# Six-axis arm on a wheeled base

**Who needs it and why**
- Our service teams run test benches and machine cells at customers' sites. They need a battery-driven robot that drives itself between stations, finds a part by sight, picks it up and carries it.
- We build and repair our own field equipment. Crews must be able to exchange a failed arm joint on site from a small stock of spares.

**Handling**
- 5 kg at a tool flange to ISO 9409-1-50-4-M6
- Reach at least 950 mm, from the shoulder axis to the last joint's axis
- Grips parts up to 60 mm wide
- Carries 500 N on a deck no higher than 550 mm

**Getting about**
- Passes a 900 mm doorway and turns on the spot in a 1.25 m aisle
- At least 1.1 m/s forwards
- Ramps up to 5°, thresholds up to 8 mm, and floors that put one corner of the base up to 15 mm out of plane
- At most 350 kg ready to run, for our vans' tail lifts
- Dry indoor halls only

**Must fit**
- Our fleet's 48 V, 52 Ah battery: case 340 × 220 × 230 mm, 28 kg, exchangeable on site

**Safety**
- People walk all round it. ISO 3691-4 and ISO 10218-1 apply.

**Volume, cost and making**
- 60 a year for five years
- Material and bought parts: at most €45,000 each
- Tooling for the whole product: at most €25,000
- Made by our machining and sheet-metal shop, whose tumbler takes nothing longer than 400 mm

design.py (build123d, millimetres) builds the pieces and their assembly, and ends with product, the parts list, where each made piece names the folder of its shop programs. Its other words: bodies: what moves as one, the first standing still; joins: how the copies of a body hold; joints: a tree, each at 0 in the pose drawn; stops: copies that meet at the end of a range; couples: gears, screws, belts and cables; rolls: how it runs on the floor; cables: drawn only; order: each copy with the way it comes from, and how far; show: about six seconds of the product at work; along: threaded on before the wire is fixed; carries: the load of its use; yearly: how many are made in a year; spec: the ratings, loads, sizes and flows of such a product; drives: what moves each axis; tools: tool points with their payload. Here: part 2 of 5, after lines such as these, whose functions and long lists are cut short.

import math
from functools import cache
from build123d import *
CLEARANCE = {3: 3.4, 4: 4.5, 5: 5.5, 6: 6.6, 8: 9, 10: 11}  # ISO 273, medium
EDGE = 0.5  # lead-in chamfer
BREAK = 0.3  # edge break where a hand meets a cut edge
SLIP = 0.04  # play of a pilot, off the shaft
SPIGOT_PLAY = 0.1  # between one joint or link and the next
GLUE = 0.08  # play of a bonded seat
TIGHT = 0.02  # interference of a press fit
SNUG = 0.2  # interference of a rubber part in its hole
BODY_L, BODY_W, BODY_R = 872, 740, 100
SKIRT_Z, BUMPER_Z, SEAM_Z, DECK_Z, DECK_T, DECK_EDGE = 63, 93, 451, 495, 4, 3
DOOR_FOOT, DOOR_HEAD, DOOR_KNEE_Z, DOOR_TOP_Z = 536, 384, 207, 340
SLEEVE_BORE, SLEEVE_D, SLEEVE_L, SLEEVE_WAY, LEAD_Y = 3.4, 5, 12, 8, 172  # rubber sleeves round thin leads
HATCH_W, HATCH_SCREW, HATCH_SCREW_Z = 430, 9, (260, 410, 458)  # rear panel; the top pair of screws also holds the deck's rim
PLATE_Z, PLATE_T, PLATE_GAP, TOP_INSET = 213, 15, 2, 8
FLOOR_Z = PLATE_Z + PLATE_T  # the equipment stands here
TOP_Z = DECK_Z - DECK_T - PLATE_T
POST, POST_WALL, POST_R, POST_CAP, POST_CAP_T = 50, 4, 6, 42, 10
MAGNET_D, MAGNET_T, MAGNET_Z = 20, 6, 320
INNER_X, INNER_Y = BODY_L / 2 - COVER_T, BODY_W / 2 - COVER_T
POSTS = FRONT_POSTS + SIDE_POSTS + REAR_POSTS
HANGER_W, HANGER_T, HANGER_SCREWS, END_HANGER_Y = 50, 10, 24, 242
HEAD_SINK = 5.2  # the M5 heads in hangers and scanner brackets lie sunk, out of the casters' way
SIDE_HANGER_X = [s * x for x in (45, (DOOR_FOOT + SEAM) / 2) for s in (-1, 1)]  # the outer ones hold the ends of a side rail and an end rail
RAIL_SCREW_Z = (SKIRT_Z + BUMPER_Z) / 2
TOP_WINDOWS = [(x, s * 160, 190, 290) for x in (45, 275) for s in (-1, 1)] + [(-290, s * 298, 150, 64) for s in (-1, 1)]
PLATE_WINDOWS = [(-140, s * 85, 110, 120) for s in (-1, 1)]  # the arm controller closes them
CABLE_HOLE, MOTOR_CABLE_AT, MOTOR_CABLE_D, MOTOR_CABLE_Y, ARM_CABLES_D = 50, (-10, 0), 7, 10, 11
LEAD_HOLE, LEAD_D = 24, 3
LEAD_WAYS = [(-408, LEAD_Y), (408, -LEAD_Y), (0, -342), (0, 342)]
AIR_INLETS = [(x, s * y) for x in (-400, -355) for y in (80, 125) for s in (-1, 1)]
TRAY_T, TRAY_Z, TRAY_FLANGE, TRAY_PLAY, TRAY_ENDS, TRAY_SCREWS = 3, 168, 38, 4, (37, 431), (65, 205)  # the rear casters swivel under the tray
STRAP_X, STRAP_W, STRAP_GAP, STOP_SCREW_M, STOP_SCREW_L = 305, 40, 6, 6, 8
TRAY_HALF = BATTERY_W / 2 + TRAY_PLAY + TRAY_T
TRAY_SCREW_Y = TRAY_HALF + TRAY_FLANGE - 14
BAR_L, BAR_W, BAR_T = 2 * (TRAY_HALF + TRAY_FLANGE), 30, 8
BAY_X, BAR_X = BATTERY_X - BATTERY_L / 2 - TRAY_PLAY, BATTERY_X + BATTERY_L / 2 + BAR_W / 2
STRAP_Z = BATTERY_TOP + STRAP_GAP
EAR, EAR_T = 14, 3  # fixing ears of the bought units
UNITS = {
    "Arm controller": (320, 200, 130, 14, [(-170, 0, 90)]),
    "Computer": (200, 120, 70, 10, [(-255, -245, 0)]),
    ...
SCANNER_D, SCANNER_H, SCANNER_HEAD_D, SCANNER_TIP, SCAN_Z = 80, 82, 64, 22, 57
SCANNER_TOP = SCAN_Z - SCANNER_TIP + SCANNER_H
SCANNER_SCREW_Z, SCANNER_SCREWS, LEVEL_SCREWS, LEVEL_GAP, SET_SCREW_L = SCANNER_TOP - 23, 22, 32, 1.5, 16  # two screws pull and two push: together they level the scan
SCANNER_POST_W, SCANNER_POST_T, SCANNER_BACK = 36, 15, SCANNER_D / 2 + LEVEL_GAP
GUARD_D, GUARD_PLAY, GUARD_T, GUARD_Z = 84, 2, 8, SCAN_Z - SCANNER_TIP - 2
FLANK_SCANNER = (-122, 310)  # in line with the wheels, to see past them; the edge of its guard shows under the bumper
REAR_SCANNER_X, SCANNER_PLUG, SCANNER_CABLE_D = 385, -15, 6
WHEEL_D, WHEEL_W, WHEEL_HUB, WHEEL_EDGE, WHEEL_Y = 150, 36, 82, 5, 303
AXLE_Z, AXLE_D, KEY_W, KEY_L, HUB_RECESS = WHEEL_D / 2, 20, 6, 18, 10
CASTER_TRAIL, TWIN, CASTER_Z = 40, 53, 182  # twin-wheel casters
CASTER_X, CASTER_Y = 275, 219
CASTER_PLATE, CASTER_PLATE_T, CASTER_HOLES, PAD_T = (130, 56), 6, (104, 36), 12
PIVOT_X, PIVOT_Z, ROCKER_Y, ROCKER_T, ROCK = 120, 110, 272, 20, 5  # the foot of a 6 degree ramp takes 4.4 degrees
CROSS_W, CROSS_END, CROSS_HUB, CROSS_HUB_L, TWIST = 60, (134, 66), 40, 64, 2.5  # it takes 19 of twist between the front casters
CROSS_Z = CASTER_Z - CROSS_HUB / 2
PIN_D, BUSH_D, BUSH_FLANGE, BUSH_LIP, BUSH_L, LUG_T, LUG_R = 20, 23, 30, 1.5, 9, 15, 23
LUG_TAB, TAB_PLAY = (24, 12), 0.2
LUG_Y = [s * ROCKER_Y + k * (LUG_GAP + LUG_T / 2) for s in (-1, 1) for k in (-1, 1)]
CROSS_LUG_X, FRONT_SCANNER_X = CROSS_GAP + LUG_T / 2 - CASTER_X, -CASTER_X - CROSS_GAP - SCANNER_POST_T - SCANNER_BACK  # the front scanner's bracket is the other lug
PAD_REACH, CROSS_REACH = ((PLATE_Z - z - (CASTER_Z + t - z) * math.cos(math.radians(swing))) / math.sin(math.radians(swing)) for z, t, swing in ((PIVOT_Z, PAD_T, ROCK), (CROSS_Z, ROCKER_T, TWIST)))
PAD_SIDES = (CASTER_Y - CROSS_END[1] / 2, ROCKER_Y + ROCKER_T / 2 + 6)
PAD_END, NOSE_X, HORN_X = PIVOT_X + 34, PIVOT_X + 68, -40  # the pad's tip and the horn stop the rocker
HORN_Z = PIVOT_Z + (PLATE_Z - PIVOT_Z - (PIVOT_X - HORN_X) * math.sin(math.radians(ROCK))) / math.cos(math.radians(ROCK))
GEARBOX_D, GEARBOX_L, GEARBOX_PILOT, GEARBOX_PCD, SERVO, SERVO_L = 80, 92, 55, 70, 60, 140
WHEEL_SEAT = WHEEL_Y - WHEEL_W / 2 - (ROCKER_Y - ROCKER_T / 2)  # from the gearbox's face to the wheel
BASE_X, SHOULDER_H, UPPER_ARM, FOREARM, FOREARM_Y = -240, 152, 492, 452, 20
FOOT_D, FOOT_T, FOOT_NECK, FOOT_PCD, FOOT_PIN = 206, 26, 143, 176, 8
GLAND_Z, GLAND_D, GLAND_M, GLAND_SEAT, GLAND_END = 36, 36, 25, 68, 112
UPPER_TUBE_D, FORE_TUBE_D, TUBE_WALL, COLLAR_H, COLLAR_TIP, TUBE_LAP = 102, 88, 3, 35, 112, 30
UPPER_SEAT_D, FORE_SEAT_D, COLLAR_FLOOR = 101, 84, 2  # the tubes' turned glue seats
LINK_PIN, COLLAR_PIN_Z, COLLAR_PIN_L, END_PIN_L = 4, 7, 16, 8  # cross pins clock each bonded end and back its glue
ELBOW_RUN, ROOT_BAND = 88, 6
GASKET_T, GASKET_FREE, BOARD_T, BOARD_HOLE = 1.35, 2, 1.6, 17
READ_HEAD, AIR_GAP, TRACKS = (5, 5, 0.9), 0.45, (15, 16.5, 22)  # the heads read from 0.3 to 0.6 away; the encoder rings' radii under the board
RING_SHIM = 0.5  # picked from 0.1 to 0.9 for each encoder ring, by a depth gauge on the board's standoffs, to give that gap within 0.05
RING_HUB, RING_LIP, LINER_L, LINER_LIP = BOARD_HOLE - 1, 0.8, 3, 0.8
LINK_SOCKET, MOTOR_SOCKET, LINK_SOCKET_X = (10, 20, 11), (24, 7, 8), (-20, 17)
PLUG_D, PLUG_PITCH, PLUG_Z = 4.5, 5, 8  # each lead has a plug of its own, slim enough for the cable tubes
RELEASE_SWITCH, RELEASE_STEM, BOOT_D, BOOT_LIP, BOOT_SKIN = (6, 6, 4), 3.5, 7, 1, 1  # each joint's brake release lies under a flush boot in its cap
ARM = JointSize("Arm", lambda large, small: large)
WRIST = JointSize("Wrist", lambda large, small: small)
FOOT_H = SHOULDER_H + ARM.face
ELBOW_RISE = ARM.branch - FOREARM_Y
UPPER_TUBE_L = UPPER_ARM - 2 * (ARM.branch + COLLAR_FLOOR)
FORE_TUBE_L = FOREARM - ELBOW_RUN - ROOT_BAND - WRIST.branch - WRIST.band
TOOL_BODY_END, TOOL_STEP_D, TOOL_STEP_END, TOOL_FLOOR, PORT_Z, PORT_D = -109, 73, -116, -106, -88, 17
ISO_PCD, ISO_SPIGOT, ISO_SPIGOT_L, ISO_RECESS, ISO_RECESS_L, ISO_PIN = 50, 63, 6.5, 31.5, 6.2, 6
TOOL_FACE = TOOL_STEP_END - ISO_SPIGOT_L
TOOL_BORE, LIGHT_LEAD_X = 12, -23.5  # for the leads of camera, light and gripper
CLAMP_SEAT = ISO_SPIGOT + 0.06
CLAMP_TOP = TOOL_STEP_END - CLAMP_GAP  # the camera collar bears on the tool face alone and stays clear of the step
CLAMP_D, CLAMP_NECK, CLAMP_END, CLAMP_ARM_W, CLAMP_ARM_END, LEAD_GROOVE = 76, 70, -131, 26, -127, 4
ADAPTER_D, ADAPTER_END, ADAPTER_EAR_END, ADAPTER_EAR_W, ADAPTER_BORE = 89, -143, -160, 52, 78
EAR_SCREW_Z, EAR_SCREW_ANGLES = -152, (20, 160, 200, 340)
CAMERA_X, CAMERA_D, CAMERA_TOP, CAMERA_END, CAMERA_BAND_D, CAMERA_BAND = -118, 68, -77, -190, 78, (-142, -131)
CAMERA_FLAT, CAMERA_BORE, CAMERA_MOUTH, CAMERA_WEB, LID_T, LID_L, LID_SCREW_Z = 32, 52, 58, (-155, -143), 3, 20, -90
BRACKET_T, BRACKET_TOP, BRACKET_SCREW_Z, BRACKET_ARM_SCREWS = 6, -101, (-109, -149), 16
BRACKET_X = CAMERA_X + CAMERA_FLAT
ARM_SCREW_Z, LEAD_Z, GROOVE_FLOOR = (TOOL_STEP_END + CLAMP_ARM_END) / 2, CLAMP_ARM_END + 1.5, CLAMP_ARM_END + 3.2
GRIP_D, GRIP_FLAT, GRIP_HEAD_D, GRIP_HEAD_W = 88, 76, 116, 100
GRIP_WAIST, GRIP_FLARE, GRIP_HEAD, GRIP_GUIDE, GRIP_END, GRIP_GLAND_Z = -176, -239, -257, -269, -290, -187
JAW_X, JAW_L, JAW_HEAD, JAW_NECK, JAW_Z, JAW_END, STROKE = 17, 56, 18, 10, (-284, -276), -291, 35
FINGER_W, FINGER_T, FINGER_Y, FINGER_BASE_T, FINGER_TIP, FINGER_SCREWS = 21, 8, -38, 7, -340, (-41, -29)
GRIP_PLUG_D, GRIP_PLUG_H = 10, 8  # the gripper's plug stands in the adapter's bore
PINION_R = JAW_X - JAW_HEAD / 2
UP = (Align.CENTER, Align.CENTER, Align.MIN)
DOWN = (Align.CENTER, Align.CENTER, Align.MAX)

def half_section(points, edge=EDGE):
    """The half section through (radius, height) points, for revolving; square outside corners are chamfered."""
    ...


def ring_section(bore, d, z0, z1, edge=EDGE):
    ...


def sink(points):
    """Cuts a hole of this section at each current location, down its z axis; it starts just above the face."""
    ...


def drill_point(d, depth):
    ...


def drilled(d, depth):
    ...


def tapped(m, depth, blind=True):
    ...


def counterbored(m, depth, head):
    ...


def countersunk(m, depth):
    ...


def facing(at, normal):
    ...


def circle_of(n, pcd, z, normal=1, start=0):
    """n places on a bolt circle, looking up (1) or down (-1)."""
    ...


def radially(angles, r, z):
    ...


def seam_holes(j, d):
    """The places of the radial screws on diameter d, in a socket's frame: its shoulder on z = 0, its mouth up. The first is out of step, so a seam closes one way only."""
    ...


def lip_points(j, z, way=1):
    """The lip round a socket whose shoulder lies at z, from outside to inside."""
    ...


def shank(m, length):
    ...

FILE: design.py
@cache
def make_motor_encoder_ring(j):
    """It slips on until its lip meets the shim on the rotor shaft's end, and is held by low-strength retainer, so it doesn't squeeze the tail bush."""
    bore, hub, lip = (j.journal + TIGHT / 2 + GLUE / 2) / 2, j.journal / 2 + 2, j.bush_d / 2 + EDGE
    low, under, seat = j.disc_top + 0.6, j.brake + j.brake_h + 1, j.shaft_top + RING_SHIM
    web = seat + RING_LIP
    with BuildPart() as ring:
        revolve(half_section([
            (bore, low), (hub, low), (hub, under), (TRACKS[2], under), (TRACKS[2], j.track), (TRACKS[1], j.track), (TRACKS[1], web), (lip, web), (lip, seat), (bore, seat)], 0.3), Axis.Z)
    return ring.part


@cache
def make_output_encoder_ring(j):
    """It slips on until its lip meets the shim on the cable tube's end, and is held by low-strength retainer; its hub reaches up through the board."""
    bore, way, low, lip = j.tube_d / 2, j.tube_bore / 2, j.shaft_top + RING_SHIM + RING_LIP + 0.7, j.board + RING_LIP
    with BuildPart() as ring:
        revolve(half_section([
            (bore, low), (TRACKS[0], low), (TRACKS[0], j.track), (RING_HUB / 2, j.track), (RING_HUB / 2, j.liner), (bore, j.liner), (bore, lip), (way, lip), (way, j.board), (bore, j.board)], 0.2), Axis.Z)
    return ring.part


@cache
def make_cable_liner(j):
    """The leads turn over its rounded mouth, clear of the tube's edge."""
    bore, seat, top = j.tube_bore / 2, j.tube_d / 2 + TIGHT, j.liner + LINER_LIP
    with BuildPart() as liner:
        revolve(half_section([(bore, j.liner - LINER_L), (seat, j.liner - LINER_L), (seat, j.liner), (RING_HUB / 2, j.liner), (RING_HUB / 2, top), (bore, top)], 0), Axis.Z)
        fillet(liner.faces().sort_by(Axis.Z)[-1].inner_wires().edges(), 1.2)
    return liner.part


@cache
def make_read_head():
    with BuildPart() as head:
        Box(*READ_HEAD, align=DOWN)
    return head.part


def release_height(j):
    """Of the switch over its board: its stem ends just under the boot's skin."""
    return round(j.top - BOOT_SKIN - j.board - BOARD_T - 0.4)


@cache
def make_release_switch(j):
    with BuildPart() as switch:
        Box(*RELEASE_SWITCH, align=UP)
        Cylinder(RELEASE_STEM / 2, release_height(j), align=UP)
    return switch.part


@cache
def make_release_boot(j):
    """Its skin lies flush with the cap's top, on z = 0; its lip is bonded to the cap's inside."""
    r, hollow, low = (BOOT_D + SNUG) / 2, BOOT_D / 2 - 0.7, -j.cap_wall - BOOT_LIP
    with BuildPart() as boot:
        revolve(half_section([(0, 0), (r, 0), (r, -j.cap_wall), (r + BOOT_LIP, -j.cap_wall), (r + BOOT_LIP, low), (hollow, low), (hollow, -BOOT_SKIN), (0, -BOOT_SKIN)], 0.2), Axis.Z)
    return boot.part


@cache
def make_link_socket():
    """Surface-mounted, so no pin stands over the encoder rings; its three keyed, latching plugs, for plus, bus and minus, leave toward +x."""
    length, width, height = LINK_SOCKET
    with BuildPart() as socket:
        Box(length, width, height - PLUG_D - 2, align=UP)
        Box(length / 2, width, height, align=(Align.MAX, Align.CENTER, Align.MIN))
        with Locations([facing((0, lane * PLUG_PITCH, PLUG_Z), (1, 0, 0)) for lane in (-1, 0, 1)]):
            Cylinder(PLUG_D / 2, length / 2, align=UP)
        with Locations((0, width / 2, height)):  # key way
            Box(length, 4, 4, mode=Mode.SUBTRACT)
    return socket.part


@cache
def make_motor_socket():
    """Three phase and two brake contacts, with its keyed plug; it hangs under the board."""
    with BuildPart() as socket:
        Box(*MOTOR_SOCKET, align=DOWN)
        with Locations((-MOTOR_SOCKET[0] / 2, MOTOR_SOCKET[1] / 2, -MOTOR_SOCKET[2])):  # key way
            Box(3, 3, MOTOR_SOCKET[2], mode=Mode.SUBTRACT)
    return socket.part


# ================================================================ links
FOOT_BOLTS = circle_of(4, FOOT_PCD, FOOT_T, 1, 45)
FOOT_PINS = [(0, -FOOT_PCD / 2), (0, FOOT_PCD / 2)]
FOOT_HEAD = 11


def foot_outline():
    return [(ARM.throat / 2, 0), (FOOT_D / 2, 0), (FOOT_D / 2, FOOT_T), (FOOT_NECK / 2 + 2, FOOT_T), (FOOT_NECK / 2, FOOT_T + 2), (FOOT_NECK / 2, FOOT_H),
            *lip_points(ARM, FOOT_H), (ARM.throat / 2, FOOT_H)]


@cache
def make_foot():
    with BuildPart() as foot:
        revolve(half_section(foot_outline()), Axis.Z)
        with Locations(FOOT_BOLTS):
            counterbored(10, FOOT_T, FOOT_HEAD)
        with Locations([(x, y, FOOT_T) for x, y in FOOT_PINS]):
            drilled(FOOT_PIN + 0.1, FOOT_T)
        with Locations([Pos(0, 0, FOOT_H) * at for at in seam_holes(ARM, ARM.lip_d)]):
            countersunk(ARM.seam_m, 5)
        with BuildSketch(Plane.YZ.offset(GLAND_SEAT)):
            with Locations((0, GLAND_Z)):
                Circle(GLAND_D / 2 + 0.5)
        extrude(amount=FOOT_D / 2, mode=Mode.SUBTRACT)
        with Locations(radially([0], GLAND_SEAT, GLAND_Z)):
            tapped(GLAND_M, 12, blind=False)
    return foot.part


@cache
def make_gland():
    with BuildPart() as gland:
        Cylinder(GLAND_M / 2, 9, align=DOWN)
        Cylinder(GLAND_D / 2, GLAND_END - GLAND_SEAT - 8, align=UP)
        with BuildSketch(Plane.XY.offset(GLAND_END - GLAND_SEAT - 8)):
            RegularPolygon(GLAND_D / 2 + 1, 6, major_radius=False, rotation=30)
        extrude(amount=8)
    return gland.part


def collar_pins(r, z=COLLAR_PIN_Z):
    return radially((90, 270), r, z)


def end_pin(r, start):
    """In the middle of the bonded lap that starts there."""
    return radially([180], r, start + TUBE_LAP / 2)


UPPER_TUBE_PINS = [at for z in (COLLAR_PIN_Z - COLLAR_FLOOR, UPPER_TUBE_L + COLLAR_FLOOR - COLLAR_PIN_Z) for at in collar_pins(UPPER_SEAT_D / 2, z)]
FORE_TUBE_PINS = [at for z in (0, FORE_TUBE_L - TUBE_LAP) for at in end_pin(FORE_TUBE_D / 2, z)]


@cache
def make_collar():
    """In its socket's frame, turned over: the spigot ends on z = 0 and the tube leaves upward."""
    j, seat = ARM, COLLAR_FLOOR
    spigot, bore, shoulder = (j.socket - SPIGOT_PLAY) / 2, (UPPER_SEAT_D + GLUE) / 2, j.branch_d / 2 - 0.5
    with BuildPart() as collar:
        with BuildSketch(Plane.XZ) as section:
            with BuildLine():
                root, waist, tip = (shoulder, j.band), (COLLAR_TIP / 2 + 4, COLLAR_H - 9), (COLLAR_TIP / 2, COLLAR_H)
                Polyline(tip, (bore + EDGE, COLLAR_H), (bore, COLLAR_H - EDGE), (bore, seat), (bore - TUBE_WALL, seat), (bore - TUBE_WALL, 0),
                         (spigot - EDGE, 0), (spigot, EDGE), (spigot, j.band), root)
                RadiusArc(root, waist, -22)
                RadiusArc(waist, tip, 16)
            make_face()
            chamfer([section.vertices().sort_by_distance(corner)[0] for corner in (root, tip)], EDGE)
        revolve(axis=Axis.Z)
        with Locations(seam_holes(j, j.socket)):
            tapped(j.seam_m, spigot - bore + 1, blind=False)
        with Locations(collar_pins(j.socket / 2)):
            drilled(LINK_PIN - TIGHT, spigot - bore + 1)
    return collar.part


@cache
def make_upper_tube():
    bore, seat, r, lap, top = UPPER_TUBE_D / 2 - TUBE_WALL, UPPER_SEAT_D / 2, UPPER_TUBE_D / 2, COLLAR_H - COLLAR_FLOOR + 0.2, UPPER_TUBE_L
    with BuildPart() as tube:
        revolve(half_section([(bore, 0), (seat, 0), (seat, lap), (r, lap), (r, top - lap), (seat, top - lap), (seat, top), (bore, top)]), Axis.Z)
        with Locations(UPPER_TUBE_PINS):
            drilled(LINK_PIN + TIGHT, TUBE_WALL + 1)
    return tube.part


@cache
def make_forearm_tube():
    """The elbow's spigot and the tube end each stop on the floor of a bored seat."""
    bore, seat, r, top = FORE_TUBE_D / 2 - TUBE_WALL, FORE_SEAT_D / 2, FORE_TUBE_D / 2, FORE_TUBE_L
    with BuildPart() as tube:
        revolve(half_section([(seat, 0), (r, 0), (r, top), (seat, top), (seat, top - TUBE_LAP), (bore, top - TUBE_LAP), (bore, TUBE_LAP), (seat, TUBE_LAP)], 0.3), Axis.Z)
        with Locations(FORE_TUBE_PINS):
            drilled(LINK_PIN + TIGHT, TUBE_WALL + 1)
    return tube.part


@cache
def make_tube_end():
    """Bonded and pinned into the forearm tube; its spigot ends on z = 0."""
    j, top = WRIST, WRIST.band + TUBE_LAP
    spigot, plug, bore = (j.socket - SPIGOT_PLAY) / 2, (FORE_SEAT_D - GLUE) / 2, FORE_SEAT_D / 2 - 4
    with BuildPart() as end:
        revolve(half_section([(spigot - 8, 0), (spigot, 0), (spigot, j.band), (plug, j.band), (plug, top), (bore, top), (bore, j.band + 4), (spigot - 8, j.band + 2)], 0.3), Axis.Z)
        with Locations(seam_holes(j, j.socket)):
            tapped(j.seam_m, 8.5, blind=False)
        with Locations(end_pin(FORE_SEAT_D / 2, j.band)):
            drilled(LINK_PIN - TIGHT, 5)
    return end.part


# the elbow's frame lies as the product's does, with its origin where the axes of J3 and the forearm cross
ELBOW_SOCKET = Plane((0, ELBOW_RISE, 0), x_dir=(0, 0, 1), z_dir=(0, 1, 0)).location
ELBOW_SPIGOT = Plane((-ELBOW_RUN, 0, 0), x_dir=(0, -1, 0), z_dir=(-1, 0, 0)).location
ELBOW_SCREWS, ELBOW_PIN = [ELBOW_SOCKET * at for at in seam_holes(ARM, ARM.lip_d)], [ELBOW_SPIGOT * at for at in end_pin(FORE_SEAT_D / 2, ROOT_BAND)]


# control sections of the bend, from J3 to the forearm: outer point, inner point, half height
BIG, SMALL = ARM.branch_d / 2, FORE_TUBE_D / 2
ELBOW_SKIN = (((BIG, ELBOW_RISE), (-BIG, ELBOW_RISE), BIG), ((BIG, 20), (-BIG, 56), BIG), ((45, -34), (-72, 47), 65),
              ((-20, -SMALL), (-80, SMALL), 47), ((-ELBOW_RUN, -SMALL), (-ELBOW_RUN, SMALL), SMALL))
BIG_WAY, SMALL_WAY = ARM.throat / 2, WRIST.throat / 2
ELBOW_ROOM = (((BIG_WAY, ELBOW_RISE), (-BIG_WAY, ELBOW_RISE), BIG_WAY), ((64, 22), (-63, 53), 64), ((41, -30), (-68, 42), 60.5),
              ((-22, -39), (-79, 38), 42), ((-ELBOW_RUN, -SMALL_WAY), (-ELBOW_RUN, SMALL_WAY), SMALL_WAY))


@cache
def elbow_body(rows):
    """A solid that blends through round sections; each half of a section is a rational cubic."""
    halves = [Face.make_bezier_surface([[(*a, 0), (*a, 2 * side * h), (*b, 2 * side * h), (*b, 0)] for a, b, h in rows], [[1, 1 / 3, 1 / 3, 1]] * len(rows)) for side in (1, -1)]
    ends = [Face(Wire([half.edges().sort_by(axis)[last] for half in halves])) for axis, last in ((Axis.Y, -1), (Axis.X, 0))]
    return Solid(Shell(halves + ends))


@cache
def make_elbow():
    """The forearm tube is bonded and pinned on its spigot: the elbow drive's peak torque puts 2 MPa on the glue."""
    j, mouth = ARM, ARM.band - EDGE
    lip, step, plug, end = WRIST.lip_d / 2, ROOT_BAND - EDGE, (FORE_SEAT_D - GLUE) / 2, ROOT_BAND + TUBE_LAP
    with BuildPart() as elbow:
        add(elbow_body(ELBOW_SKIN))
        add(elbow_body(ELBOW_ROOM), mode=Mode.SUBTRACT)
        revolve(ELBOW_SOCKET * half_section([(j.lip_d / 2, 0), (j.lip_d / 2, mouth), (j.socket / 2 + EDGE, mouth), (j.socket / 2, mouth - EDGE), (j.socket / 2, 0)], 0), Axis.Y)
        revolve(ELBOW_SPIGOT * half_section([(SMALL_WAY, 0), (lip, 0), (lip, step), (plug, step), (plug, end - EDGE), (plug - EDGE, end), (SMALL_WAY, end)], 0), Axis.X)
        with Locations(ELBOW_SCREWS):
            countersunk(j.seam_m, 5)
        with Locations(ELBOW_PIN):
            drilled(LINK_PIN - TIGHT, plug - SMALL_WAY + 1)
    return elbow.part


# ================================================================ tool
ISO_BOLTS = [Rot(0, 0, 45 + 90 * k) * Pos(ISO_PCD / 2, 0) for k in range(4)]
ISO_PIN_AT = Pos(ISO_PCD / 2, 0)
PORT_SEAT = WRIST.d / 2 - 1.5


def below(z):
    return facing((0, 0, z), (0, 0, -1))


def tool_flange_outline():
    j, recess = WRIST, TOOL_FACE + ISO_RECESS_L
    return [(TOOL_BORE / 2, recess), (ISO_RECESS / 2, recess), (ISO_RECESS / 2, TOOL_FACE), ((ISO_SPIGOT - TIGHT) / 2, TOOL_FACE), ((ISO_SPIGOT - TIGHT) / 2, TOOL_STEP_END),
            (TOOL_STEP_D / 2, TOOL_STEP_END), (TOOL_STEP_D / 2, TOOL_BODY_END), (j.d / 2, TOOL_BODY_END), (j.d / 2, j.face), *lip_points(j, j.face),
            (j.throat / 2, j.face), (j.throat / 2, TOOL_FLOOR), (TOOL_BORE / 2, TOOL_FLOOR)]


@cache
def make_tool_flange():
    with BuildPart() as flange:
        revolve(half_section(tool_flange_outline()), Axis.Z)
        with Locations([at * below(TOOL_FACE) for at in ISO_BOLTS]):
            tapped(6, 10)
        with Locations(ISO_PIN_AT * below(TOOL_FACE)):
            drilled(ISO_PIN + 0.01, ISO_RECESS_L + 1)
        with Locations([Pos(0, 0, WRIST.face) * at for at in seam_holes(WRIST, WRIST.lip_d)]):
            countersunk(WRIST.seam_m, 5)
        with Locations(radially([180], PORT_SEAT, PORT_Z)):
            Cylinder(PORT_D / 2 + 0.5, 3, align=UP, mode=Mode.SUBTRACT)
            tapped(12, 10, blind=False)
    return flange.part


@cache
def make_tool_port():
    with BuildPart() as port:
        revolve(half_section([(0, -9), (6, -9), (6, 0), (PORT_D / 2, 0), (PORT_D / 2, 3), (7, 3), (7, 4), (PORT_D / 2, 4), (PORT_D / 2, 12), (PORT_D / 2 - 2, 14), (0, 14)]), Axis.Z)
    return port.part


def camera_collar_outline():
    with BuildSketch() as outline:
        Circle(CLAMP_D / 2)
        Rectangle(-BRACKET_X - BRACKET_T, CLAMP_ARM_W, align=(Align.MAX, Align.CENTER))
        fillet(outline.vertices().filter_by(lambda v: abs(abs(v.Y) - CLAMP_ARM_W / 2) < 0.01 and v.X > -CLAMP_D / 2), 8)
    return outline.sketch


ARM_SCREWS = [facing((BRACKET_X, s * BRACKET_ARM_SCREWS / 2, ARM_SCREW_Z), (-1, 0, 0)) for s in (-1, 1)]
CAMERA_SCREWS = [facing((BRACKET_X + BRACKET_T, 0, z), (1, 0, 0)) for z in BRACKET_SCREW_Z]
SENSOR_SCREWS = [Pos(CAMERA_X, s * 12, CAMERA_WEB[1]) for s in (-1, 1)]
LID_SCREW = facing((BRACKET_X, 0, LID_SCREW_Z), (1, 0, 0))


@cache
def make_camera_collar():
    with BuildPart() as collar:
        extrude(Pos(0, 0, CLAMP_TOP) * camera_collar_outline(), amount=CLAMP_ARM_END - CLAMP_TOP)
        with Locations((0, 0, CLAMP_END)):
            Cylinder(CLAMP_NECK / 2, CLAMP_ARM_END - CLAMP_END, align=UP)
        with Locations((0, 0, CLAMP_TOP)):
            floor = TOOL_FACE - CLAMP_TOP
            sink([(CLAMP_SEAT / 2 + 2 * EDGE, EDGE), (CLAMP_SEAT / 2, -EDGE), (CLAMP_SEAT / 2, floor), (ISO_RECESS / 2, floor), *drill_point(ISO_RECESS, 20)])
        with Locations((0, 0, GROOVE_FLOOR)):  # the camera's lead lies in this groove
            Box(-BRACKET_X, LEAD_GROOVE, 10, align=(Align.MAX, Align.CENTER, Align.MAX), mode=Mode.SUBTRACT)
        with Locations([at * Pos(0, 0, TOOL_FACE) for at in ISO_BOLTS]):
            drilled(CLEARANCE[6], 10)
        with Locations(ISO_PIN_AT * Pos(0, 0, TOOL_FACE)):
            drilled(ISO_PIN - TIGHT, 10)
        with Locations([at * Pos(0, 0, -BRACKET_T) for at in ARM_SCREWS]):
            tapped(4, 12)
    return collar.part


@cache
def make_camera_bracket():
    with BuildPart() as bracket:
        with BuildSketch(Plane.YZ.offset(BRACKET_X)):
            with Locations((0, (BRACKET_TOP + CAMERA_END) / 2)):
                RectangleRounded(CLAMP_ARM_W + 4, BRACKET_TOP - CAMERA_END, 3)
        extrude(amount=BRACKET_T)
        with Locations(ARM_SCREWS):
            countersunk(4, BRACKET_T)
        with Locations(CAMERA_SCREWS):
            countersunk(4, BRACKET_T)
        with Locations(facing((BRACKET_X, 0, LEAD_Z), (-1, 0, 0))):
            drilled(SLEEVE_D, BRACKET_T)
    return bracket.part


def camera_housing_outline():
    r, band, top = CAMERA_D / 2, CAMERA_BAND_D / 2, CAMERA_TOP - LID_T
    return [(CAMERA_MOUTH / 2, CAMERA_END), (r, CAMERA_END), (r, CAMERA_BAND[0]), (band, CAMERA_BAND[0]), (band, CAMERA_BAND[1]), (r, CAMERA_BAND[1]), (r, top),
            (CAMERA_BORE / 2, top), (CAMERA_BORE / 2, CAMERA_WEB[1]), (TOOL_BORE / 2, CAMERA_WEB[1]), (TOOL_BORE / 2, CAMERA_WEB[0]), (CAMERA_MOUTH / 2, CAMERA_WEB[0])]


ON_CAMERA = Pos(CAMERA_X, 0, 0)
LIGHT_LEAD = Pos(LIGHT_LEAD_X, 0) * below(CAMERA_WEB[0])


@cache
def make_camera_housing():
    own = ON_CAMERA.inverse()
    with BuildPart() as housing:
        revolve(half_section(camera_housing_outline()), Axis.Z)
        split(bisect_by=Plane.YZ.offset(CAMERA_FLAT), keep=Keep.BOTTOM)
        with Locations(own * CAMERA_SCREWS[0] * Pos(0, 0, -BRACKET_T)):
            tapped(4, 7, blind=False)
        with Locations(own * CAMERA_SCREWS[1] * Pos(0, 0, -BRACKET_T)):
            tapped(4, 8)
        with Locations(own * LID_SCREW):
            drilled(CLEARANCE[4], 7)
        with Locations(radially([0], CAMERA_FLAT, LEAD_Z)):
            drilled(SLEEVE_D, 7)
        with Locations(LIGHT_LEAD):
            drilled(3, CAMERA_WEB[1] - CAMERA_WEB[0])
        with Locations([own * at for at in SENSOR_SCREWS]):
            drilled(CLEARANCE[3], CAMERA_WEB[1] - CAMERA_WEB[0])
    return housing.part


@cache
def make_camera_lid():
    plug, under, low = (CAMERA_BORE - 0.1) / 2, CAMERA_TOP - LID_T, CAMERA_TOP - LID_L
    with BuildPart() as lid:
        revolve(half_section([(0, CAMERA_TOP), (CAMERA_D / 2, CAMERA_TOP), (CAMERA_D / 2, under), (plug, under), (plug, low), (plug - 6, low), (plug - 6, under - 2), (0, under - 2)]), Axis.Z)
        split(bisect_by=Plane.YZ.offset(CAMERA_FLAT), keep=Keep.BOTTOM)
        with Locations(radially([0], plug, LID_SCREW_Z)):
            tapped(4, 7, blind=False)
    return lid.part


SENSOR, SENSOR_H, LIGHT_H = 42, 23, 6


@cache
def make_depth_camera():
    with BuildPart() as camera:
        with BuildSketch():
            RectangleRounded(SENSOR, SENSOR, 9)
        extrude(amount=-SENSOR_H)
        with Locations([(0, at.position.Y, 0) for at in SENSOR_SCREWS]):
            tapped(3, 6, blind=False)
        with Locations((0, 0, -SENSOR_H)), GridLocations(1, 18, 1, 2):  # the stereo pair
            Cylinder(4.5, 1, align=UP, mode=Mode.SUBTRACT)
    return camera.part


ADAPTER_HEAD = 8.5


def adapter_outline():
    pilot = (ISO_RECESS - SLIP) / 2
    return [(TOOL_BORE / 2, CLAMP_END + 3), (pilot, CLAMP_END + 3), (pilot, CLAMP_END), (ADAPTER_D / 2, CLAMP_END), (ADAPTER_D / 2, ADAPTER_EAR_END),
            (ADAPTER_BORE / 2, ADAPTER_EAR_END), (ADAPTER_BORE / 2, ADAPTER_END), (TOOL_BORE / 2, ADAPTER_END)]


@cache
def make_adapter():
    with BuildPart() as adapter:
        revolve(half_section(adapter_outline()), Axis.Z)
        with Locations((0, 0, ADAPTER_END)), GridLocations(1, ADAPTER_EAR_W + ADAPTER_D, 1, 2):
            Box(ADAPTER_D, ADAPTER_D, ADAPTER_D, align=DOWN, mode=Mode.SUBTRACT)
        with Locations([at * below(ADAPTER_END) for at in ISO_BOLTS]):
            counterbored(6, CLAMP_END - ADAPTER_END, ADAPTER_HEAD)
        with Locations(ISO_PIN_AT * below(ADAPTER_END)):
            drilled(ISO_PIN + 0.1, CLAMP_END - ADAPTER_END)
        with Locations(radially(EAR_SCREW_ANGLES, ADAPTER_D / 2, EAR_SCREW_Z)):
            countersunk(4, 7)
    return adapter.part


@cache
def gripper_skin():
    flat, r = GRIP_FLAT / 2, GRIP_D / 2
    waist = [(r + 1, ADAPTER_END), (r + 1, GRIP_WAIST + 16), (flat, GRIP_WAIST)]
    with BuildPart() as skin:
        revolve(half_section([(0, ADAPTER_END), (r, ADAPTER_END), (r, GRIP_FLARE), (GRIP_HEAD_D / 2, GRIP_HEAD), (GRIP_HEAD_D / 2, GRIP_END), (0, GRIP_END)]), Axis.Z)
        for plane, side in ((Plane.XZ, [*waist, (flat, GRIP_END)]), (Plane.YZ, [*waist, (flat, GRIP_FLARE - 1), (GRIP_HEAD_W / 2, GRIP_HEAD - 1), (GRIP_HEAD_W / 2, GRIP_END)])):
            with BuildSketch(plane):
                Polygon(*side[::-1], *[(-u, z) for u, z in side], align=None)
            extrude(amount=GRIP_HEAD_D, both=True, mode=Mode.INTERSECT)
    return skin.part


@cache
def make_gripper_body():
    with BuildPart() as body:
        add(gripper_skin())
        split(bisect_by=Plane.XY.offset(GRIP_GUIDE), keep=Keep.TOP)
        with BuildSketch(Plane.XY.offset(ADAPTER_EAR_END - 0.3)):  # seats of the adapter's ears
            Rectangle(2 * GRIP_D, ADAPTER_EAR_W + 0.4)
            Circle((ADAPTER_BORE - SLIP) / 2, mode=Mode.SUBTRACT)
        extrude(amount=20, mode=Mode.SUBTRACT)
        with Locations(radially(EAR_SCREW_ANGLES, ADAPTER_BORE / 2, EAR_SCREW_Z)):
            tapped(4, 9, blind=False)
        with Locations((0, 0, ADAPTER_END)):
            Cylinder(GRIP_PLUG_D / 2, GRIP_PLUG_H, align=UP)
        with Locations(facing((0, -GRIP_FLAT / 2, GRIP_GLAND_Z), (0, -1, 0))):
            Cylinder(11, 4, align=UP)
            Cylinder(8.5, 20, align=UP)
        with Locations([facing((s * GRIP_FLAT / 2, y, GRIP_FLARE - 3), (s, 0, 0)) for s in (-1, 1) for y in (-13, 13)]):
            drilled(4, 2)
    return body.part


def jaw_section(x, play):
    head, neck, (low, high) = JAW_HEAD / 2 + play, JAW_NECK / 2 + play, JAW_Z
    side = [(neck, JAW_END), (neck, low - play), (head, low - play), (head, high + play)]
    with BuildSketch(Plane.XZ) as section:
        Polygon(*[(x + u, z) for u, z in side], *[(x - u, z) for u, z in side[::-1]], align=None)
    return section.sketch


JAW_LUG_Y, JAW_LUG = -30, (6, 8, 4)  # the lug runs in a pocket whose ends stop the jaw


@cache
def make_gripper_guide():
    with BuildPart() as guide:
        add(gripper_skin())
        split(bisect_by=Plane.XY.offset(GRIP_GUIDE), keep=Keep.BOTTOM)
        for s in (-1, 1):
            extrude(jaw_section(s * JAW_X, 0.05), amount=GRIP_HEAD_W, both=True, mode=Mode.SUBTRACT)
            with Locations((s * JAW_X, s * (JAW_LUG_Y + STROKE / 2), JAW_Z[1])):
                Box(JAW_LUG[0] + 1, JAW_LUG[1] + STROKE, JAW_LUG[2] + 0.5, align=UP, mode=Mode.SUBTRACT)
        with Locations((0, 0, JAW_Z[0] - 0.05)):
            Cylinder(PINION_R + 0.5, JAW_Z[1] - JAW_Z[0] + 0.1, align=UP, mode=Mode.SUBTRACT)
            Cylinder(3.03, GRIP_GUIDE - JAW_Z[0] + 1, align=UP, mode=Mode.SUBTRACT)
    return guide.part


@cache
def make_gripper_pinion():
    with BuildPart() as pinion:
        revolve(half_section([(0, JAW_Z[0]), (PINION_R - 0.1, JAW_Z[0]), (PINION_R - 0.1, JAW_Z[1]), (3, JAW_Z[1]), (3, GRIP_GUIDE - 0.2), (0, GRIP_GUIDE - 0.2)]), Axis.Z)
    return pinion.part


FINGER_SCREW_AT = [Pos(JAW_X, y) for y in FINGER_SCREWS]


@cache
def make_jaw():
    with BuildPart() as jaw:
        extrude(Pos(0, -GRIP_HEAD_W / 2, 0) * jaw_section(JAW_X, 0), amount=JAW_L, dir=(0, 1, 0))
        with Locations((JAW_X, JAW_LUG_Y, JAW_Z[1])):
            Box(*JAW_LUG, align=UP)
        with Locations([at * below(JAW_END) for at in FINGER_SCREW_AT]):
            tapped(4, 9, blind=False)
    return jaw.part


@cache
def make_gripper_lead():
    """The service lead leaves the gland and turns up."""
    start, radius = GRIP_FLAT / 2 + 20, 12
    with BuildPart() as lead:
        with BuildLine(Plane.YZ) as path:
            run = Line((-start, GRIP_GLAND_Z), (-start - 8, GRIP_GLAND_Z))
            turn = JernArc(run @ 1, run % 1, radius, -90)
            Line(turn @ 1, turn @ 1 + Vector(0, 0, 10))
        with BuildSketch(Plane(path.line @ 0, z_dir=(0, -1, 0))):
            Circle(3.5)
        sweep()
    return lead.part


FINGER_BASE = (-FINGER_W / 2, JAW_X + 9, FINGER_Y - FINGER_T, FINGER_SCREWS[1] + 6)  # x from, x to, y from, y to


def finger_base_outline():
    x0, x1, y0, y1 = FINGER_BASE
    with BuildSketch() as outline:
        Polygon((x0, y0), (x1, y0), (x1, y1), (JAW_X - 6, y1), (JAW_X - 6, FINGER_Y), (x0, FINGER_Y), align=None)
        fillet(outline.vertices().filter_by(lambda v: v.X > 0 and abs(v.Y - FINGER_Y) < 0.01), 3)
    return outline.sketch


@cache
def make_finger():
    with BuildPart() as finger:
        extrude(Pos(0, 0, JAW_END) * finger_base_outline(), amount=-FINGER_BASE_T)
        with Locations((0, FINGER_Y - FINGER_T / 2, FINGER_TIP)):
            Box(FINGER_W, FINGER_T, JAW_END - FINGER_TIP, align=UP)
        with Locations([at * below(JAW_END - FINGER_BASE_T) for at in FINGER_SCREW_AT]):
            countersunk(4, FINGER_BASE_T)
    return finger.part


# ================================================================ frame
def plan(out=0):
    """The body's outline seen from above, grown by out."""
    with BuildSketch() as outline:
        RectangleRounded(BODY_L + 2 * out, BODY_W + 2 * out, BODY_R + out)
    return outline.sketch


def on_floor(x, y, turn):
    return Pos(x, y, FLOOR_Z) * Rot(0, 0, turn)

def ear_holes(length, width):
    return [Pos(s * (length + EAR) / 2, y, EAR_T) for s in (-1, 1) for y in ([0] if width < 120 else [10 - width / 2, width / 2 - 10])]


UNIT_SCREWS = [on_floor(*at) * hole for length, width, _, _, places in UNITS.values() for at in places for hole in ear_holes(length, width)]
TRAY_BOLTS, STRAP_BOLTS, BAR_BOLTS = ([(x, s * TRAY_SCREW_Y) for x in row for s in (-1, 1)] for row in (TRAY_SCREWS, [STRAP_X], [BAR_X]))
# a scanner's frame stands on the floor under its axis, and it looks toward +x
FRONT_SCANNER, REAR_SCANNER = Pos(FRONT_SCANNER_X, 0) * Rot(0, 0, 180), Pos(REAR_SCANNER_X, 0)
FLANK_SCANNERS = [Pos(FLANK_SCANNER[0], s * FLANK_SCANNER[1]) * Rot(0, 0, 90 * s) for s in (-1, 1)]
SCANNERS = [FRONT_SCANNER, *FLANK_SCANNERS, REAR_SCANNER]
SCANNER_PLUGS = [(at * Pos(SCANNER_PLUG, 0, SCANNER_TOP)).position for at in SCANNERS]
SCANNER_WAYS = [*[(p.X, p.Y) for p in SCANNER_PLUGS[:-1]], (LEAD_WAYS[1][0], LEAD_Y)]  # the rear one's cable goes round the battery tray
SCANNER_POST_X = -SCANNER_BACK - SCANNER_POST_T
ON_FOOT = Pos(BASE_X, 0, DECK_Z)
FOOT_BOLT_AT = [(BASE_X + at.position.X, at.position.Y) for at in FOOT_BOLTS]
FOOT_PIN_AT = [(BASE_X + x, y) for x, y in FOOT_PINS]


def main_plate_outline():
    with BuildSketch() as outline:
        add(plan(-PLATE_GAP))
        with Locations((BAY_X, 0)):  # the battery's bay, open to the rear
            RectangleRounded(BODY_L, 2 * (TRAY_HALF + TRAY_PLAY), 4, align=(Align.MIN, Align.CENTER), mode=Mode.SUBTRACT)
        with Locations(MOTOR_CABLE_AT):
            Circle(CABLE_HOLE / 2, mode=Mode.SUBTRACT)
        with Locations(LEAD_WAYS + SCANNER_WAYS + AIR_INLETS):
            Circle(LEAD_HOLE / 2, mode=Mode.SUBTRACT)
        for x, y, length, width in PLATE_WINDOWS:
            with Locations((x, y)):
                RectangleRounded(length, width, 20, mode=Mode.SUBTRACT)
        brackets = [at * Pos(SCANNER_POST_X + SCANNER_POST_T / 2, 0) * Rot(0, 0, 90) for at in SCANNERS[:-1]]
        with Locations(*[Pos(PIVOT_X, y) for y in LUG_Y], Pos(CROSS_LUG_X, 0) * Rot(0, 0, 90), *brackets):  # slots that locate the lugs and the scanners' brackets
            Rectangle(LUG_TAB[0] + TAB_PLAY, LUG_T + TAB_PLAY, mode=Mode.SUBTRACT)
    return outline.sketch


@cache
def make_main_plate():
    with BuildPart() as plate:
        extrude(Pos(0, 0, PLATE_Z) * main_plate_outline(), amount=PLATE_T)
        chamfer(plate.faces().filter_by(Plane.XY).edges(), BREAK)
        with Locations([at * Pos(0, 0, -EAR_T) for at in UNIT_SCREWS]):
            tapped(5, PLATE_T, blind=False)
        with Locations([(x, y, FLOOR_Z) for x, y in TRAY_BOLTS + STRAP_BOLTS + BAR_BOLTS]):
            tapped(8, PLATE_T, blind=False)
    return plate.part


POST_L = TOP_Z - POST_CAP_T - FLOOR_Z


def post_holes(kind):
    """Tapped holes in the face that looks toward +x: for a door's magnet, or for the rear panel and the cover."""
    spots = {"front": [], "side": [(0, MAGNET_Z)], "rear": [(s * HATCH_SCREW, z) for z in HATCH_SCREW_Z for s in (-1, 1)]}[kind]
    return [facing((POST / 2, y, z - FLOOR_Z), (1, 0, 0)) for y, z in spots]


@cache
def make_post(kind):
    with BuildPart() as post:
        with BuildSketch():
            RectangleRounded(POST, POST, POST_R)
            RectangleRounded(POST - 2 * POST_WALL, POST - 2 * POST_WALL, POST_R - POST_WALL, mode=Mode.SUBTRACT)
        extrude(amount=POST_L)
        for at in post_holes(kind):
            with Locations(at):
                tapped(4, POST_WALL + 1, blind=False)
    return post.part


@cache
def make_post_cap():
    with BuildPart() as cap:
        with BuildSketch():
            RectangleRounded(POST_CAP + POST_WALL, POST_CAP + POST_WALL, POST_R - 2)
        extrude(amount=POST_CAP_T)
        with Locations((0, 0, POST_CAP_T)):
            tapped(10, POST_CAP_T, blind=False)
    return cap.part


@cache
def make_top_plate():
    top = TOP_Z + PLATE_T
    with BuildPart() as plate:
        with BuildSketch(Plane.XY.offset(TOP_Z)):
            add(plan(-TOP_INSET))
            for x, y, length, width in TOP_WINDOWS:
                with Locations((x, y)):
                    RectangleRounded(length, width, 30, mode=Mode.SUBTRACT)
            with Locations((BASE_X, 0)):
                Circle(CABLE_HOLE / 2, mode=Mode.SUBTRACT)
        extrude(amount=PLATE_T)
        chamfer(plate.faces().filter_by(Plane.XY).edges(), BREAK)
        with Locations([(x, y, top) for x, y in POSTS]):
            countersunk(10, PLATE_T)
        with Locations([(x, y, top) for x, y in FOOT_BOLT_AT]):
            tapped(10, PLATE_T, blind=False)
        with Locations([(x, y, top) for x, y in FOOT_PIN_AT]):
            drilled(FOOT_PIN - TIGHT, PLATE_T)
    return plate.part


# a hanger's frame: x along the cover, y up from the floor, z outward from the cover's inner face
HANGERS = [*[Plane((s * INNER_X, y, 0), x_dir=(0, s, 0), z_dir=(s, 0, 0)).location for s in (-1, 1) for y in (-END_HANGER_Y, END_HANGER_Y)],
           *[Plane((x, s * INNER_Y, 0), x_dir=(-s, 0, 0), z_dir=(0, s, 0)).location for s in (-1, 1) for x in SIDE_HANGER_X]]
HANGER_HOLES = [Pos(s * HANGER_SCREWS / 2, RAIL_SCREW_Z) for s in (-1, 1)]


def rail_holes(hangers, out):
    """The bumper's screws go in from inside, so these places look inward."""
    return [at * hole * below(out) for at in hangers for hole in HANGER_HOLES]


def rail_screws(kind, s, out):
    """The places of those that hold the end rail toward s * x, or the side rail toward s * y."""
    def holds(p):
        return s * p.X > DOOR_FOOT / 2 if kind == "End" else abs(p.X) < DOOR_FOOT / 2 and s * p.Y > 0

    return [at for at in rail_holes(HANGERS, out) if holds(at.position)]


@cache
def make_hanger():
    with BuildPart() as hanger:
        with BuildSketch():
            with Locations((0, SKIRT_Z)):
                Rectangle(HANGER_W, PLATE_Z - SKIRT_Z, align=(Align.CENTER, Align.MIN))
        extrude(amount=-HANGER_T)
        with Locations(rail_holes([Location()], -HANGER_T)):
            counterbored(5, HANGER_T, HEAD_SINK)
    return hanger.part


def hat_section(half, low, high, t, up):
    """A strip bent to a hat across y: its crown lies at low and its brims at high (up), or the other way round."""
    reach = TRAY_HALF + TRAY_FLANGE
    crown, brim = (low + t / 2, high + t / 2) if up else (high + t / 2, low + t / 2)
    with BuildSketch(Plane.YZ) as section:
        with BuildLine():
            FilletPolyline((-reach, brim), (t / 2 - half, brim), (t / 2 - half, crown), (half - t / 2, crown), (half - t / 2, brim), (reach, brim), radius=1.5 * t)
        trace(line_width=t)
    return section.sketch


def channel(plane, width, crown, tips, t):
    """A strip bent to a U on that plane, that wide outside; crown is the height of its back's outer face, tips that of its legs' ends."""
    back = crown + math.copysign(t / 2, tips - crown)
    with BuildSketch(plane) as section:
        with BuildLine():
            FilletPolyline(((t - width) / 2, tips), ((t - width) / 2, back), ((width - t) / 2, back), ((width - t) / 2, tips), radius=1.5 * t)
        trace(line_width=t)
    return section.sketch


TRAY_X = sum(TRAY_ENDS) / 2
TRAY_HOLES = [(x - TRAY_X, y) for x, y in TRAY_BOLTS + STRAP_BOLTS + BAR_BOLTS]
STOP_SCREW_AT = Pos(0, 0, STRAP_Z + TRAY_T)


@cache
def make_battery_tray():
    with BuildPart() as tray:
        extrude(hat_section(TRAY_HALF, TRAY_Z, FLOOR_Z, TRAY_T, True), amount=TRAY_ENDS[1] - TRAY_X, both=True)
        with Locations([(x, y, FLOOR_Z + TRAY_T) for x, y in TRAY_HOLES]):
            drilled(CLEARANCE[8], TRAY_T)
    return tray.part


@cache
def make_battery_strap():
    with BuildPart() as strap:
        extrude(hat_section(TRAY_HALF, FLOOR_Z + TRAY_T, STRAP_Z, TRAY_T, False), amount=STRAP_W / 2, both=True)
        with Locations([(0, y, FLOOR_Z + 2 * TRAY_T) for _, y in STRAP_BOLTS]):
            drilled(CLEARANCE[8], TRAY_T)
        with Locations(STOP_SCREW_AT):
            tapped(STOP_SCREW_M, TRAY_T, blind=False)
    return strap.part


@cache
def make_thumb_screw():
    m = STOP_SCREW_M
    with BuildPart() as screw:
        revolve(half_section([*shank(m, STOP_SCREW_L), (m / 2, 0), (6, 0), (6, 10), (12, 10), (12, 15), (0, 15)]), Axis.Z)
    return screw.part


@cache
def make_battery_bar():
    with BuildPart() as bar:
        with BuildSketch():
            RectangleRounded(BAR_W, BAR_L, 4)
            with Locations([(0, y) for _, y in BAR_BOLTS]):
                Circle(CLEARANCE[8] / 2, mode=Mode.SUBTRACT)
        extrude(amount=BAR_T)
    return bar.part


def scanner_screws(x):
    """In a scanner's frame, looking back from the plane at x: the two that pull, and the two that push."""
    return ([facing((x, s * SCANNER_SCREWS / 2, SCANNER_SCREW_Z), (-1, 0, 0)) for s in (-1, 1)],
            [facing((x, 0, SCANNER_SCREW_Z + s * LEVEL_SCREWS / 2), (-1, 0, 0)) for s in (-1, 1)])


BRACKET_PIVOT = facing((SCANNER_POST_X, 0, CROSS_Z), (-1, 0, 0))


@cache
def make_scanner_bracket(kind):
    """In its scanner's frame. The rear one hangs from the battery tray, the others from the main plate; the front one also carries the cross rocker's pin."""
    pull, push = scanner_screws(SCANNER_POST_X)
    with BuildPart() as bracket:
        with BuildSketch(Plane.YZ.offset(SCANNER_POST_X)):
            with Locations((0, GUARD_Z)):
                Rectangle(SCANNER_POST_W, (TRAY_Z if kind == "rear" else PLATE_Z) - GUARD_Z, align=(Align.CENTER, Align.MIN))
            if kind != "rear":
                with Locations((0, PLATE_Z)):
                    Rectangle(*LUG_TAB, align=(Align.CENTER, Align.MIN))
        extrude(amount=SCANNER_POST_T)
        with Locations(pull):
            counterbored(5, SCANNER_POST_T, HEAD_SINK)
        with Locations(push):
            tapped(5, SCANNER_POST_T, blind=False)
        if kind == "front":
            with Locations(BRACKET_PIVOT):
                drilled(PIN_D, SCANNER_POST_T)
    return bracket.part


@cache
def make_scanner_guard():
    """It rings the scanner's head below the optics and reaches lower, so what lies on the floor meets steel."""
    with BuildPart() as guard:
        with BuildSketch(Plane.XY.offset(GUARD_Z)):
            Circle(GUARD_D / 2)
            Rectangle(GUARD_D / 2, SCANNER_POST_W, align=(Align.MAX, Align.CENTER))
            split(bisect_by=Plane.YZ.offset(-SCANNER_BACK), keep=Keep.TOP)
            Circle(SCANNER_HEAD_D / 2 + GUARD_PLAY, mode=Mode.SUBTRACT)
        extrude(amount=GUARD_T)
    return guard.part


@cache
def make_grommet(hole, bore, apart=0):
    """It grips one cable, or two that lie apart; its flange stands on z = 0."""
    r = (hole + SNUG) / 2
    with BuildPart() as grommet:
        revolve(half_section([(0, -PLATE_T), (r, -PLATE_T), (r, 0), (r + 3, 0), (r + 3, 3), (0, 3)]), Axis.Z)
        with Locations([(0, y) for y in sorted({-apart / 2, apart / 2})]):
            Hole(bore / 2)
    return grommet.part


# ================================================================ running gear
def upright(y):
    """The frame of a plate that stands along the chassis with its middle at y: x as the product's, y up."""
    return Plane.XZ.offset(-y).location


def gearbox_bolts(z, normal=1):
    return circle_of(4, GEARBOX_PCD, z, normal, 45)


@cache
def make_rocker():
    hub = GEARBOX_D / 2 + 7
    with BuildPart() as rocker:
        with BuildSketch() as outline:
            belly = [(PIVOT_X - 45, PIVOT_Z - 26), (PIVOT_X + 22, PIVOT_Z - 26), (PIVOT_X + 26, PIVOT_Z + 22)]
            back = [(PIVOT_X - 30, CASTER_Z), (PIVOT_X - 90, PIVOT_Z + 36), (HORN_X + 40, PIVOT_Z + 36)]
            Polygon((-hub, AXLE_Z), (hub * 0.7, AXLE_Z - hub * 0.7), *belly, (NOSE_X, CASTER_Z - 15), (NOSE_X, CASTER_Z), *back, (HORN_X + 22, HORN_Z), (HORN_X, HORN_Z), align=None)
            fillet(outline.vertices().filter_by(lambda v: any(math.dist((v.X, v.Y), p) < 0.01 for p in belly + back)), 20)
            with Locations((0, AXLE_Z)):
                Circle(hub)
                Circle(GEARBOX_PILOT / 2, mode=Mode.SUBTRACT)
        extrude(amount=ROCKER_T / 2, both=True)
        with Locations((PIVOT_X, PIVOT_Z, ROCKER_T / 2)):
            drilled(BUSH_D, ROCKER_T)
        with Locations((0, AXLE_Z)), Locations(gearbox_bolts(ROCKER_T / 2)):
            drilled(CLEARANCE[6], ROCKER_T)
    return rocker.part


def caster_holes(z):
    return [Pos(x * CASTER_HOLES[0] / 2, y * CASTER_HOLES[1] / 2, z) for x in (-1, 1) for y in (-1, 1)]


@cache
def make_rocker_pad():
    """The right one, over its caster's axis; the left one is the same piece turned over."""
    tip, end = PIVOT_X + PAD_REACH - CASTER_X, PAD_END - CASTER_X
    with BuildPart() as pad:
        with BuildSketch():
            with Locations(((tip + end) / 2, sum(PAD_SIDES) / 2 - CASTER_Y)):
                RectangleRounded(tip - end, PAD_SIDES[1] - PAD_SIDES[0], 6)
        extrude(amount=PAD_T)
        with Locations(caster_holes(PAD_T)):
            tapped(8, PAD_T, blind=False)
    return pad.part


CROSS_HOLES = [Pos(0, s * CASTER_Y) * at for s in (-1, 1) for at in caster_holes(ROCKER_T)]


def cross_rocker_outline():
    with BuildSketch() as outline:
        Rectangle(CROSS_W, 2 * CROSS_REACH)
        with GridLocations(1, 2 * CROSS_REACH - CROSS_END[1], 1, 2):
            Rectangle(*CROSS_END)
        fillet(outline.vertices(), 10)
    return outline.sketch


@cache
def make_cross_rocker():
    """Its tips stop it against the main plate."""
    with BuildPart() as rocker:
        extrude(cross_rocker_outline(), amount=ROCKER_T)
        chamfer(rocker.faces().filter_by(Plane.XY).edges(), BREAK)
        with Locations(CROSS_HOLES):
            tapped(8, ROCKER_T, blind=False)
    return rocker.part


@cache
def make_cross_hub():
    with BuildPart() as hub:
        Box(CROSS_HUB, CROSS_HUB, CROSS_HUB_L)
        Hole(BUSH_D / 2)
    return hub.part


@cache
def make_pivot_lug(z):
    """For a pin at that height."""
    with BuildPart() as lug:
        with BuildSketch():
            with BuildLine():
                Polyline((LUG_R, 0), (LUG_R, PLATE_Z - z), (-LUG_R, PLATE_Z - z), (-LUG_R, 0))
                CenterArc((0, 0), LUG_R, 180, 180)
            make_face()
            with Locations((0, PLATE_Z - z)):
                Rectangle(*LUG_TAB, align=(Align.CENTER, Align.MIN))
        extrude(amount=LUG_T / 2, both=True)
        with Locations((0, 0, LUG_T / 2)):
            drilled(PIN_D, LUG_T)
    return lug.part


def pin_end(gap):
    """Of a pin whose lugs stand that far from its middle; the washer seats on the pin, not on the lug."""
    return gap + LUG_T + 0.5


@cache
def make_pivot_pin(gap):
    r, head, end = (PIN_D - 0.06) / 2, -gap - LUG_T, pin_end(gap)
    with BuildPart() as pin:
        revolve(half_section([(0, head - 5), (14, head - 5), (14, head), (r, head), (r, end), (0, end)], 0.8), Axis.Z)
        with Locations((0, 0, end)):
            tapped(8, 17)
    return pin.part


@cache
def make_bush():
    with BuildPart() as bush:
        revolve(half_section([(PIN_D / 2, -BUSH_L), ((BUSH_D + 0.05) / 2, -BUSH_L), ((BUSH_D + 0.05) / 2, 0), (BUSH_FLANGE / 2, 0), (BUSH_FLANGE / 2, BUSH_LIP), (PIN_D / 2, BUSH_LIP)], 0.3), Axis.Z)
    return bush.part


SHAFT_END = WHEEL_SEAT + WHEEL_W - HUB_RECESS - 0.5
KEY_Z = (WHEEL_SEAT + SHAFT_END) / 2


@cache
def make_gear_motor():
    """Planetary gearbox and servo motor with brake and encoder; its face lies on z = 0 and its shaft points up."""
    r, pilot = GEARBOX_D / 2, (GEARBOX_PILOT - SLIP) / 2
    with BuildPart() as motor:
        revolve(half_section([(0, -GEARBOX_L), (r, -GEARBOX_L), (r, 0), (pilot, 0), (pilot, 16), (12.55, 16), (12.55, -10), (20.05, -10), (20.05, -20), (0, -20)]), Axis.Z)
        with BuildSketch(Plane.XY.offset(-GEARBOX_L)):
            RectangleRounded(SERVO, SERVO, 7)
        extrude(amount=-SERVO_L)
        with Locations((0, SERVO / 2 + 6, 20 - GEARBOX_L - SERVO_L)):  # connectors
            Box(36, 12, 30)
        with Locations(gearbox_bolts(0)):
            tapped(6, 12, blind=False)
    return motor.part


@cache
def make_drive_shaft():
    r = (AXLE_D - TIGHT) / 2
    with BuildPart() as shaft:
        revolve(half_section([(0, -19.95), (20, -19.95), (20, -10.05), (12.5, -10.05), (12.5, WHEEL_SEAT), (r, WHEEL_SEAT), (r, SHAFT_END), (0, SHAFT_END)]), Axis.Z)
        with Locations((AXLE_D / 2 - 0.5, 0, KEY_Z)):
            Box(KEY_W, KEY_W, KEY_L, mode=Mode.SUBTRACT)
        with Locations((0, 0, SHAFT_END)):
            tapped(8, 19, blind=False)
    return shaft.part


@cache
def make_key():
    with BuildPart() as key:
        Box(KEY_W, KEY_W, KEY_L)
    return key.part


@cache
def make_wheel(driven):
    """Its inner face lies on z = 0. The hub stands a little back from the tyre, outside."""
    bore, hub, face = AXLE_D / 2 + (0 if driven else 0.03), WHEEL_HUB / 2, WHEEL_W - 4
    with BuildPart() as wheel:
        Cylinder(WHEEL_D / 2, WHEEL_W, align=UP)
        fillet(wheel.edges().filter_by(GeomType.CIRCLE), WHEEL_EDGE)
        revolve(half_section([(0, 0), (bore, 0), (bore, WHEEL_W - HUB_RECESS), (17, WHEEL_W - HUB_RECESS), (17, face), (hub, face), (hub, WHEEL_W), (0, WHEEL_W)], 0), Axis.Z, mode=Mode.SUBTRACT)
        revolve(ring_section(36, WHEEL_HUB + 8, 0, 7, 0), Axis.Z, mode=Mode.SUBTRACT)
        if driven:
            with Locations((AXLE_D / 2 - 0.2, 0, 0)):
                Box(KEY_W, KEY_W + TIGHT, WHEEL_W - HUB_RECESS, align=UP, mode=Mode.SUBTRACT)
    return wheel.part


def swivel_race(play):
    low = -CASTER_PLATE_T - 18
    return [(0, -CASTER_PLATE_T - play), (26 + play, -CASTER_PLATE_T - play), (26 + play, low + 13), (31 + play, low + 9), (26 + play, low + 5), (26 + play, low - play), (0, low - play)]
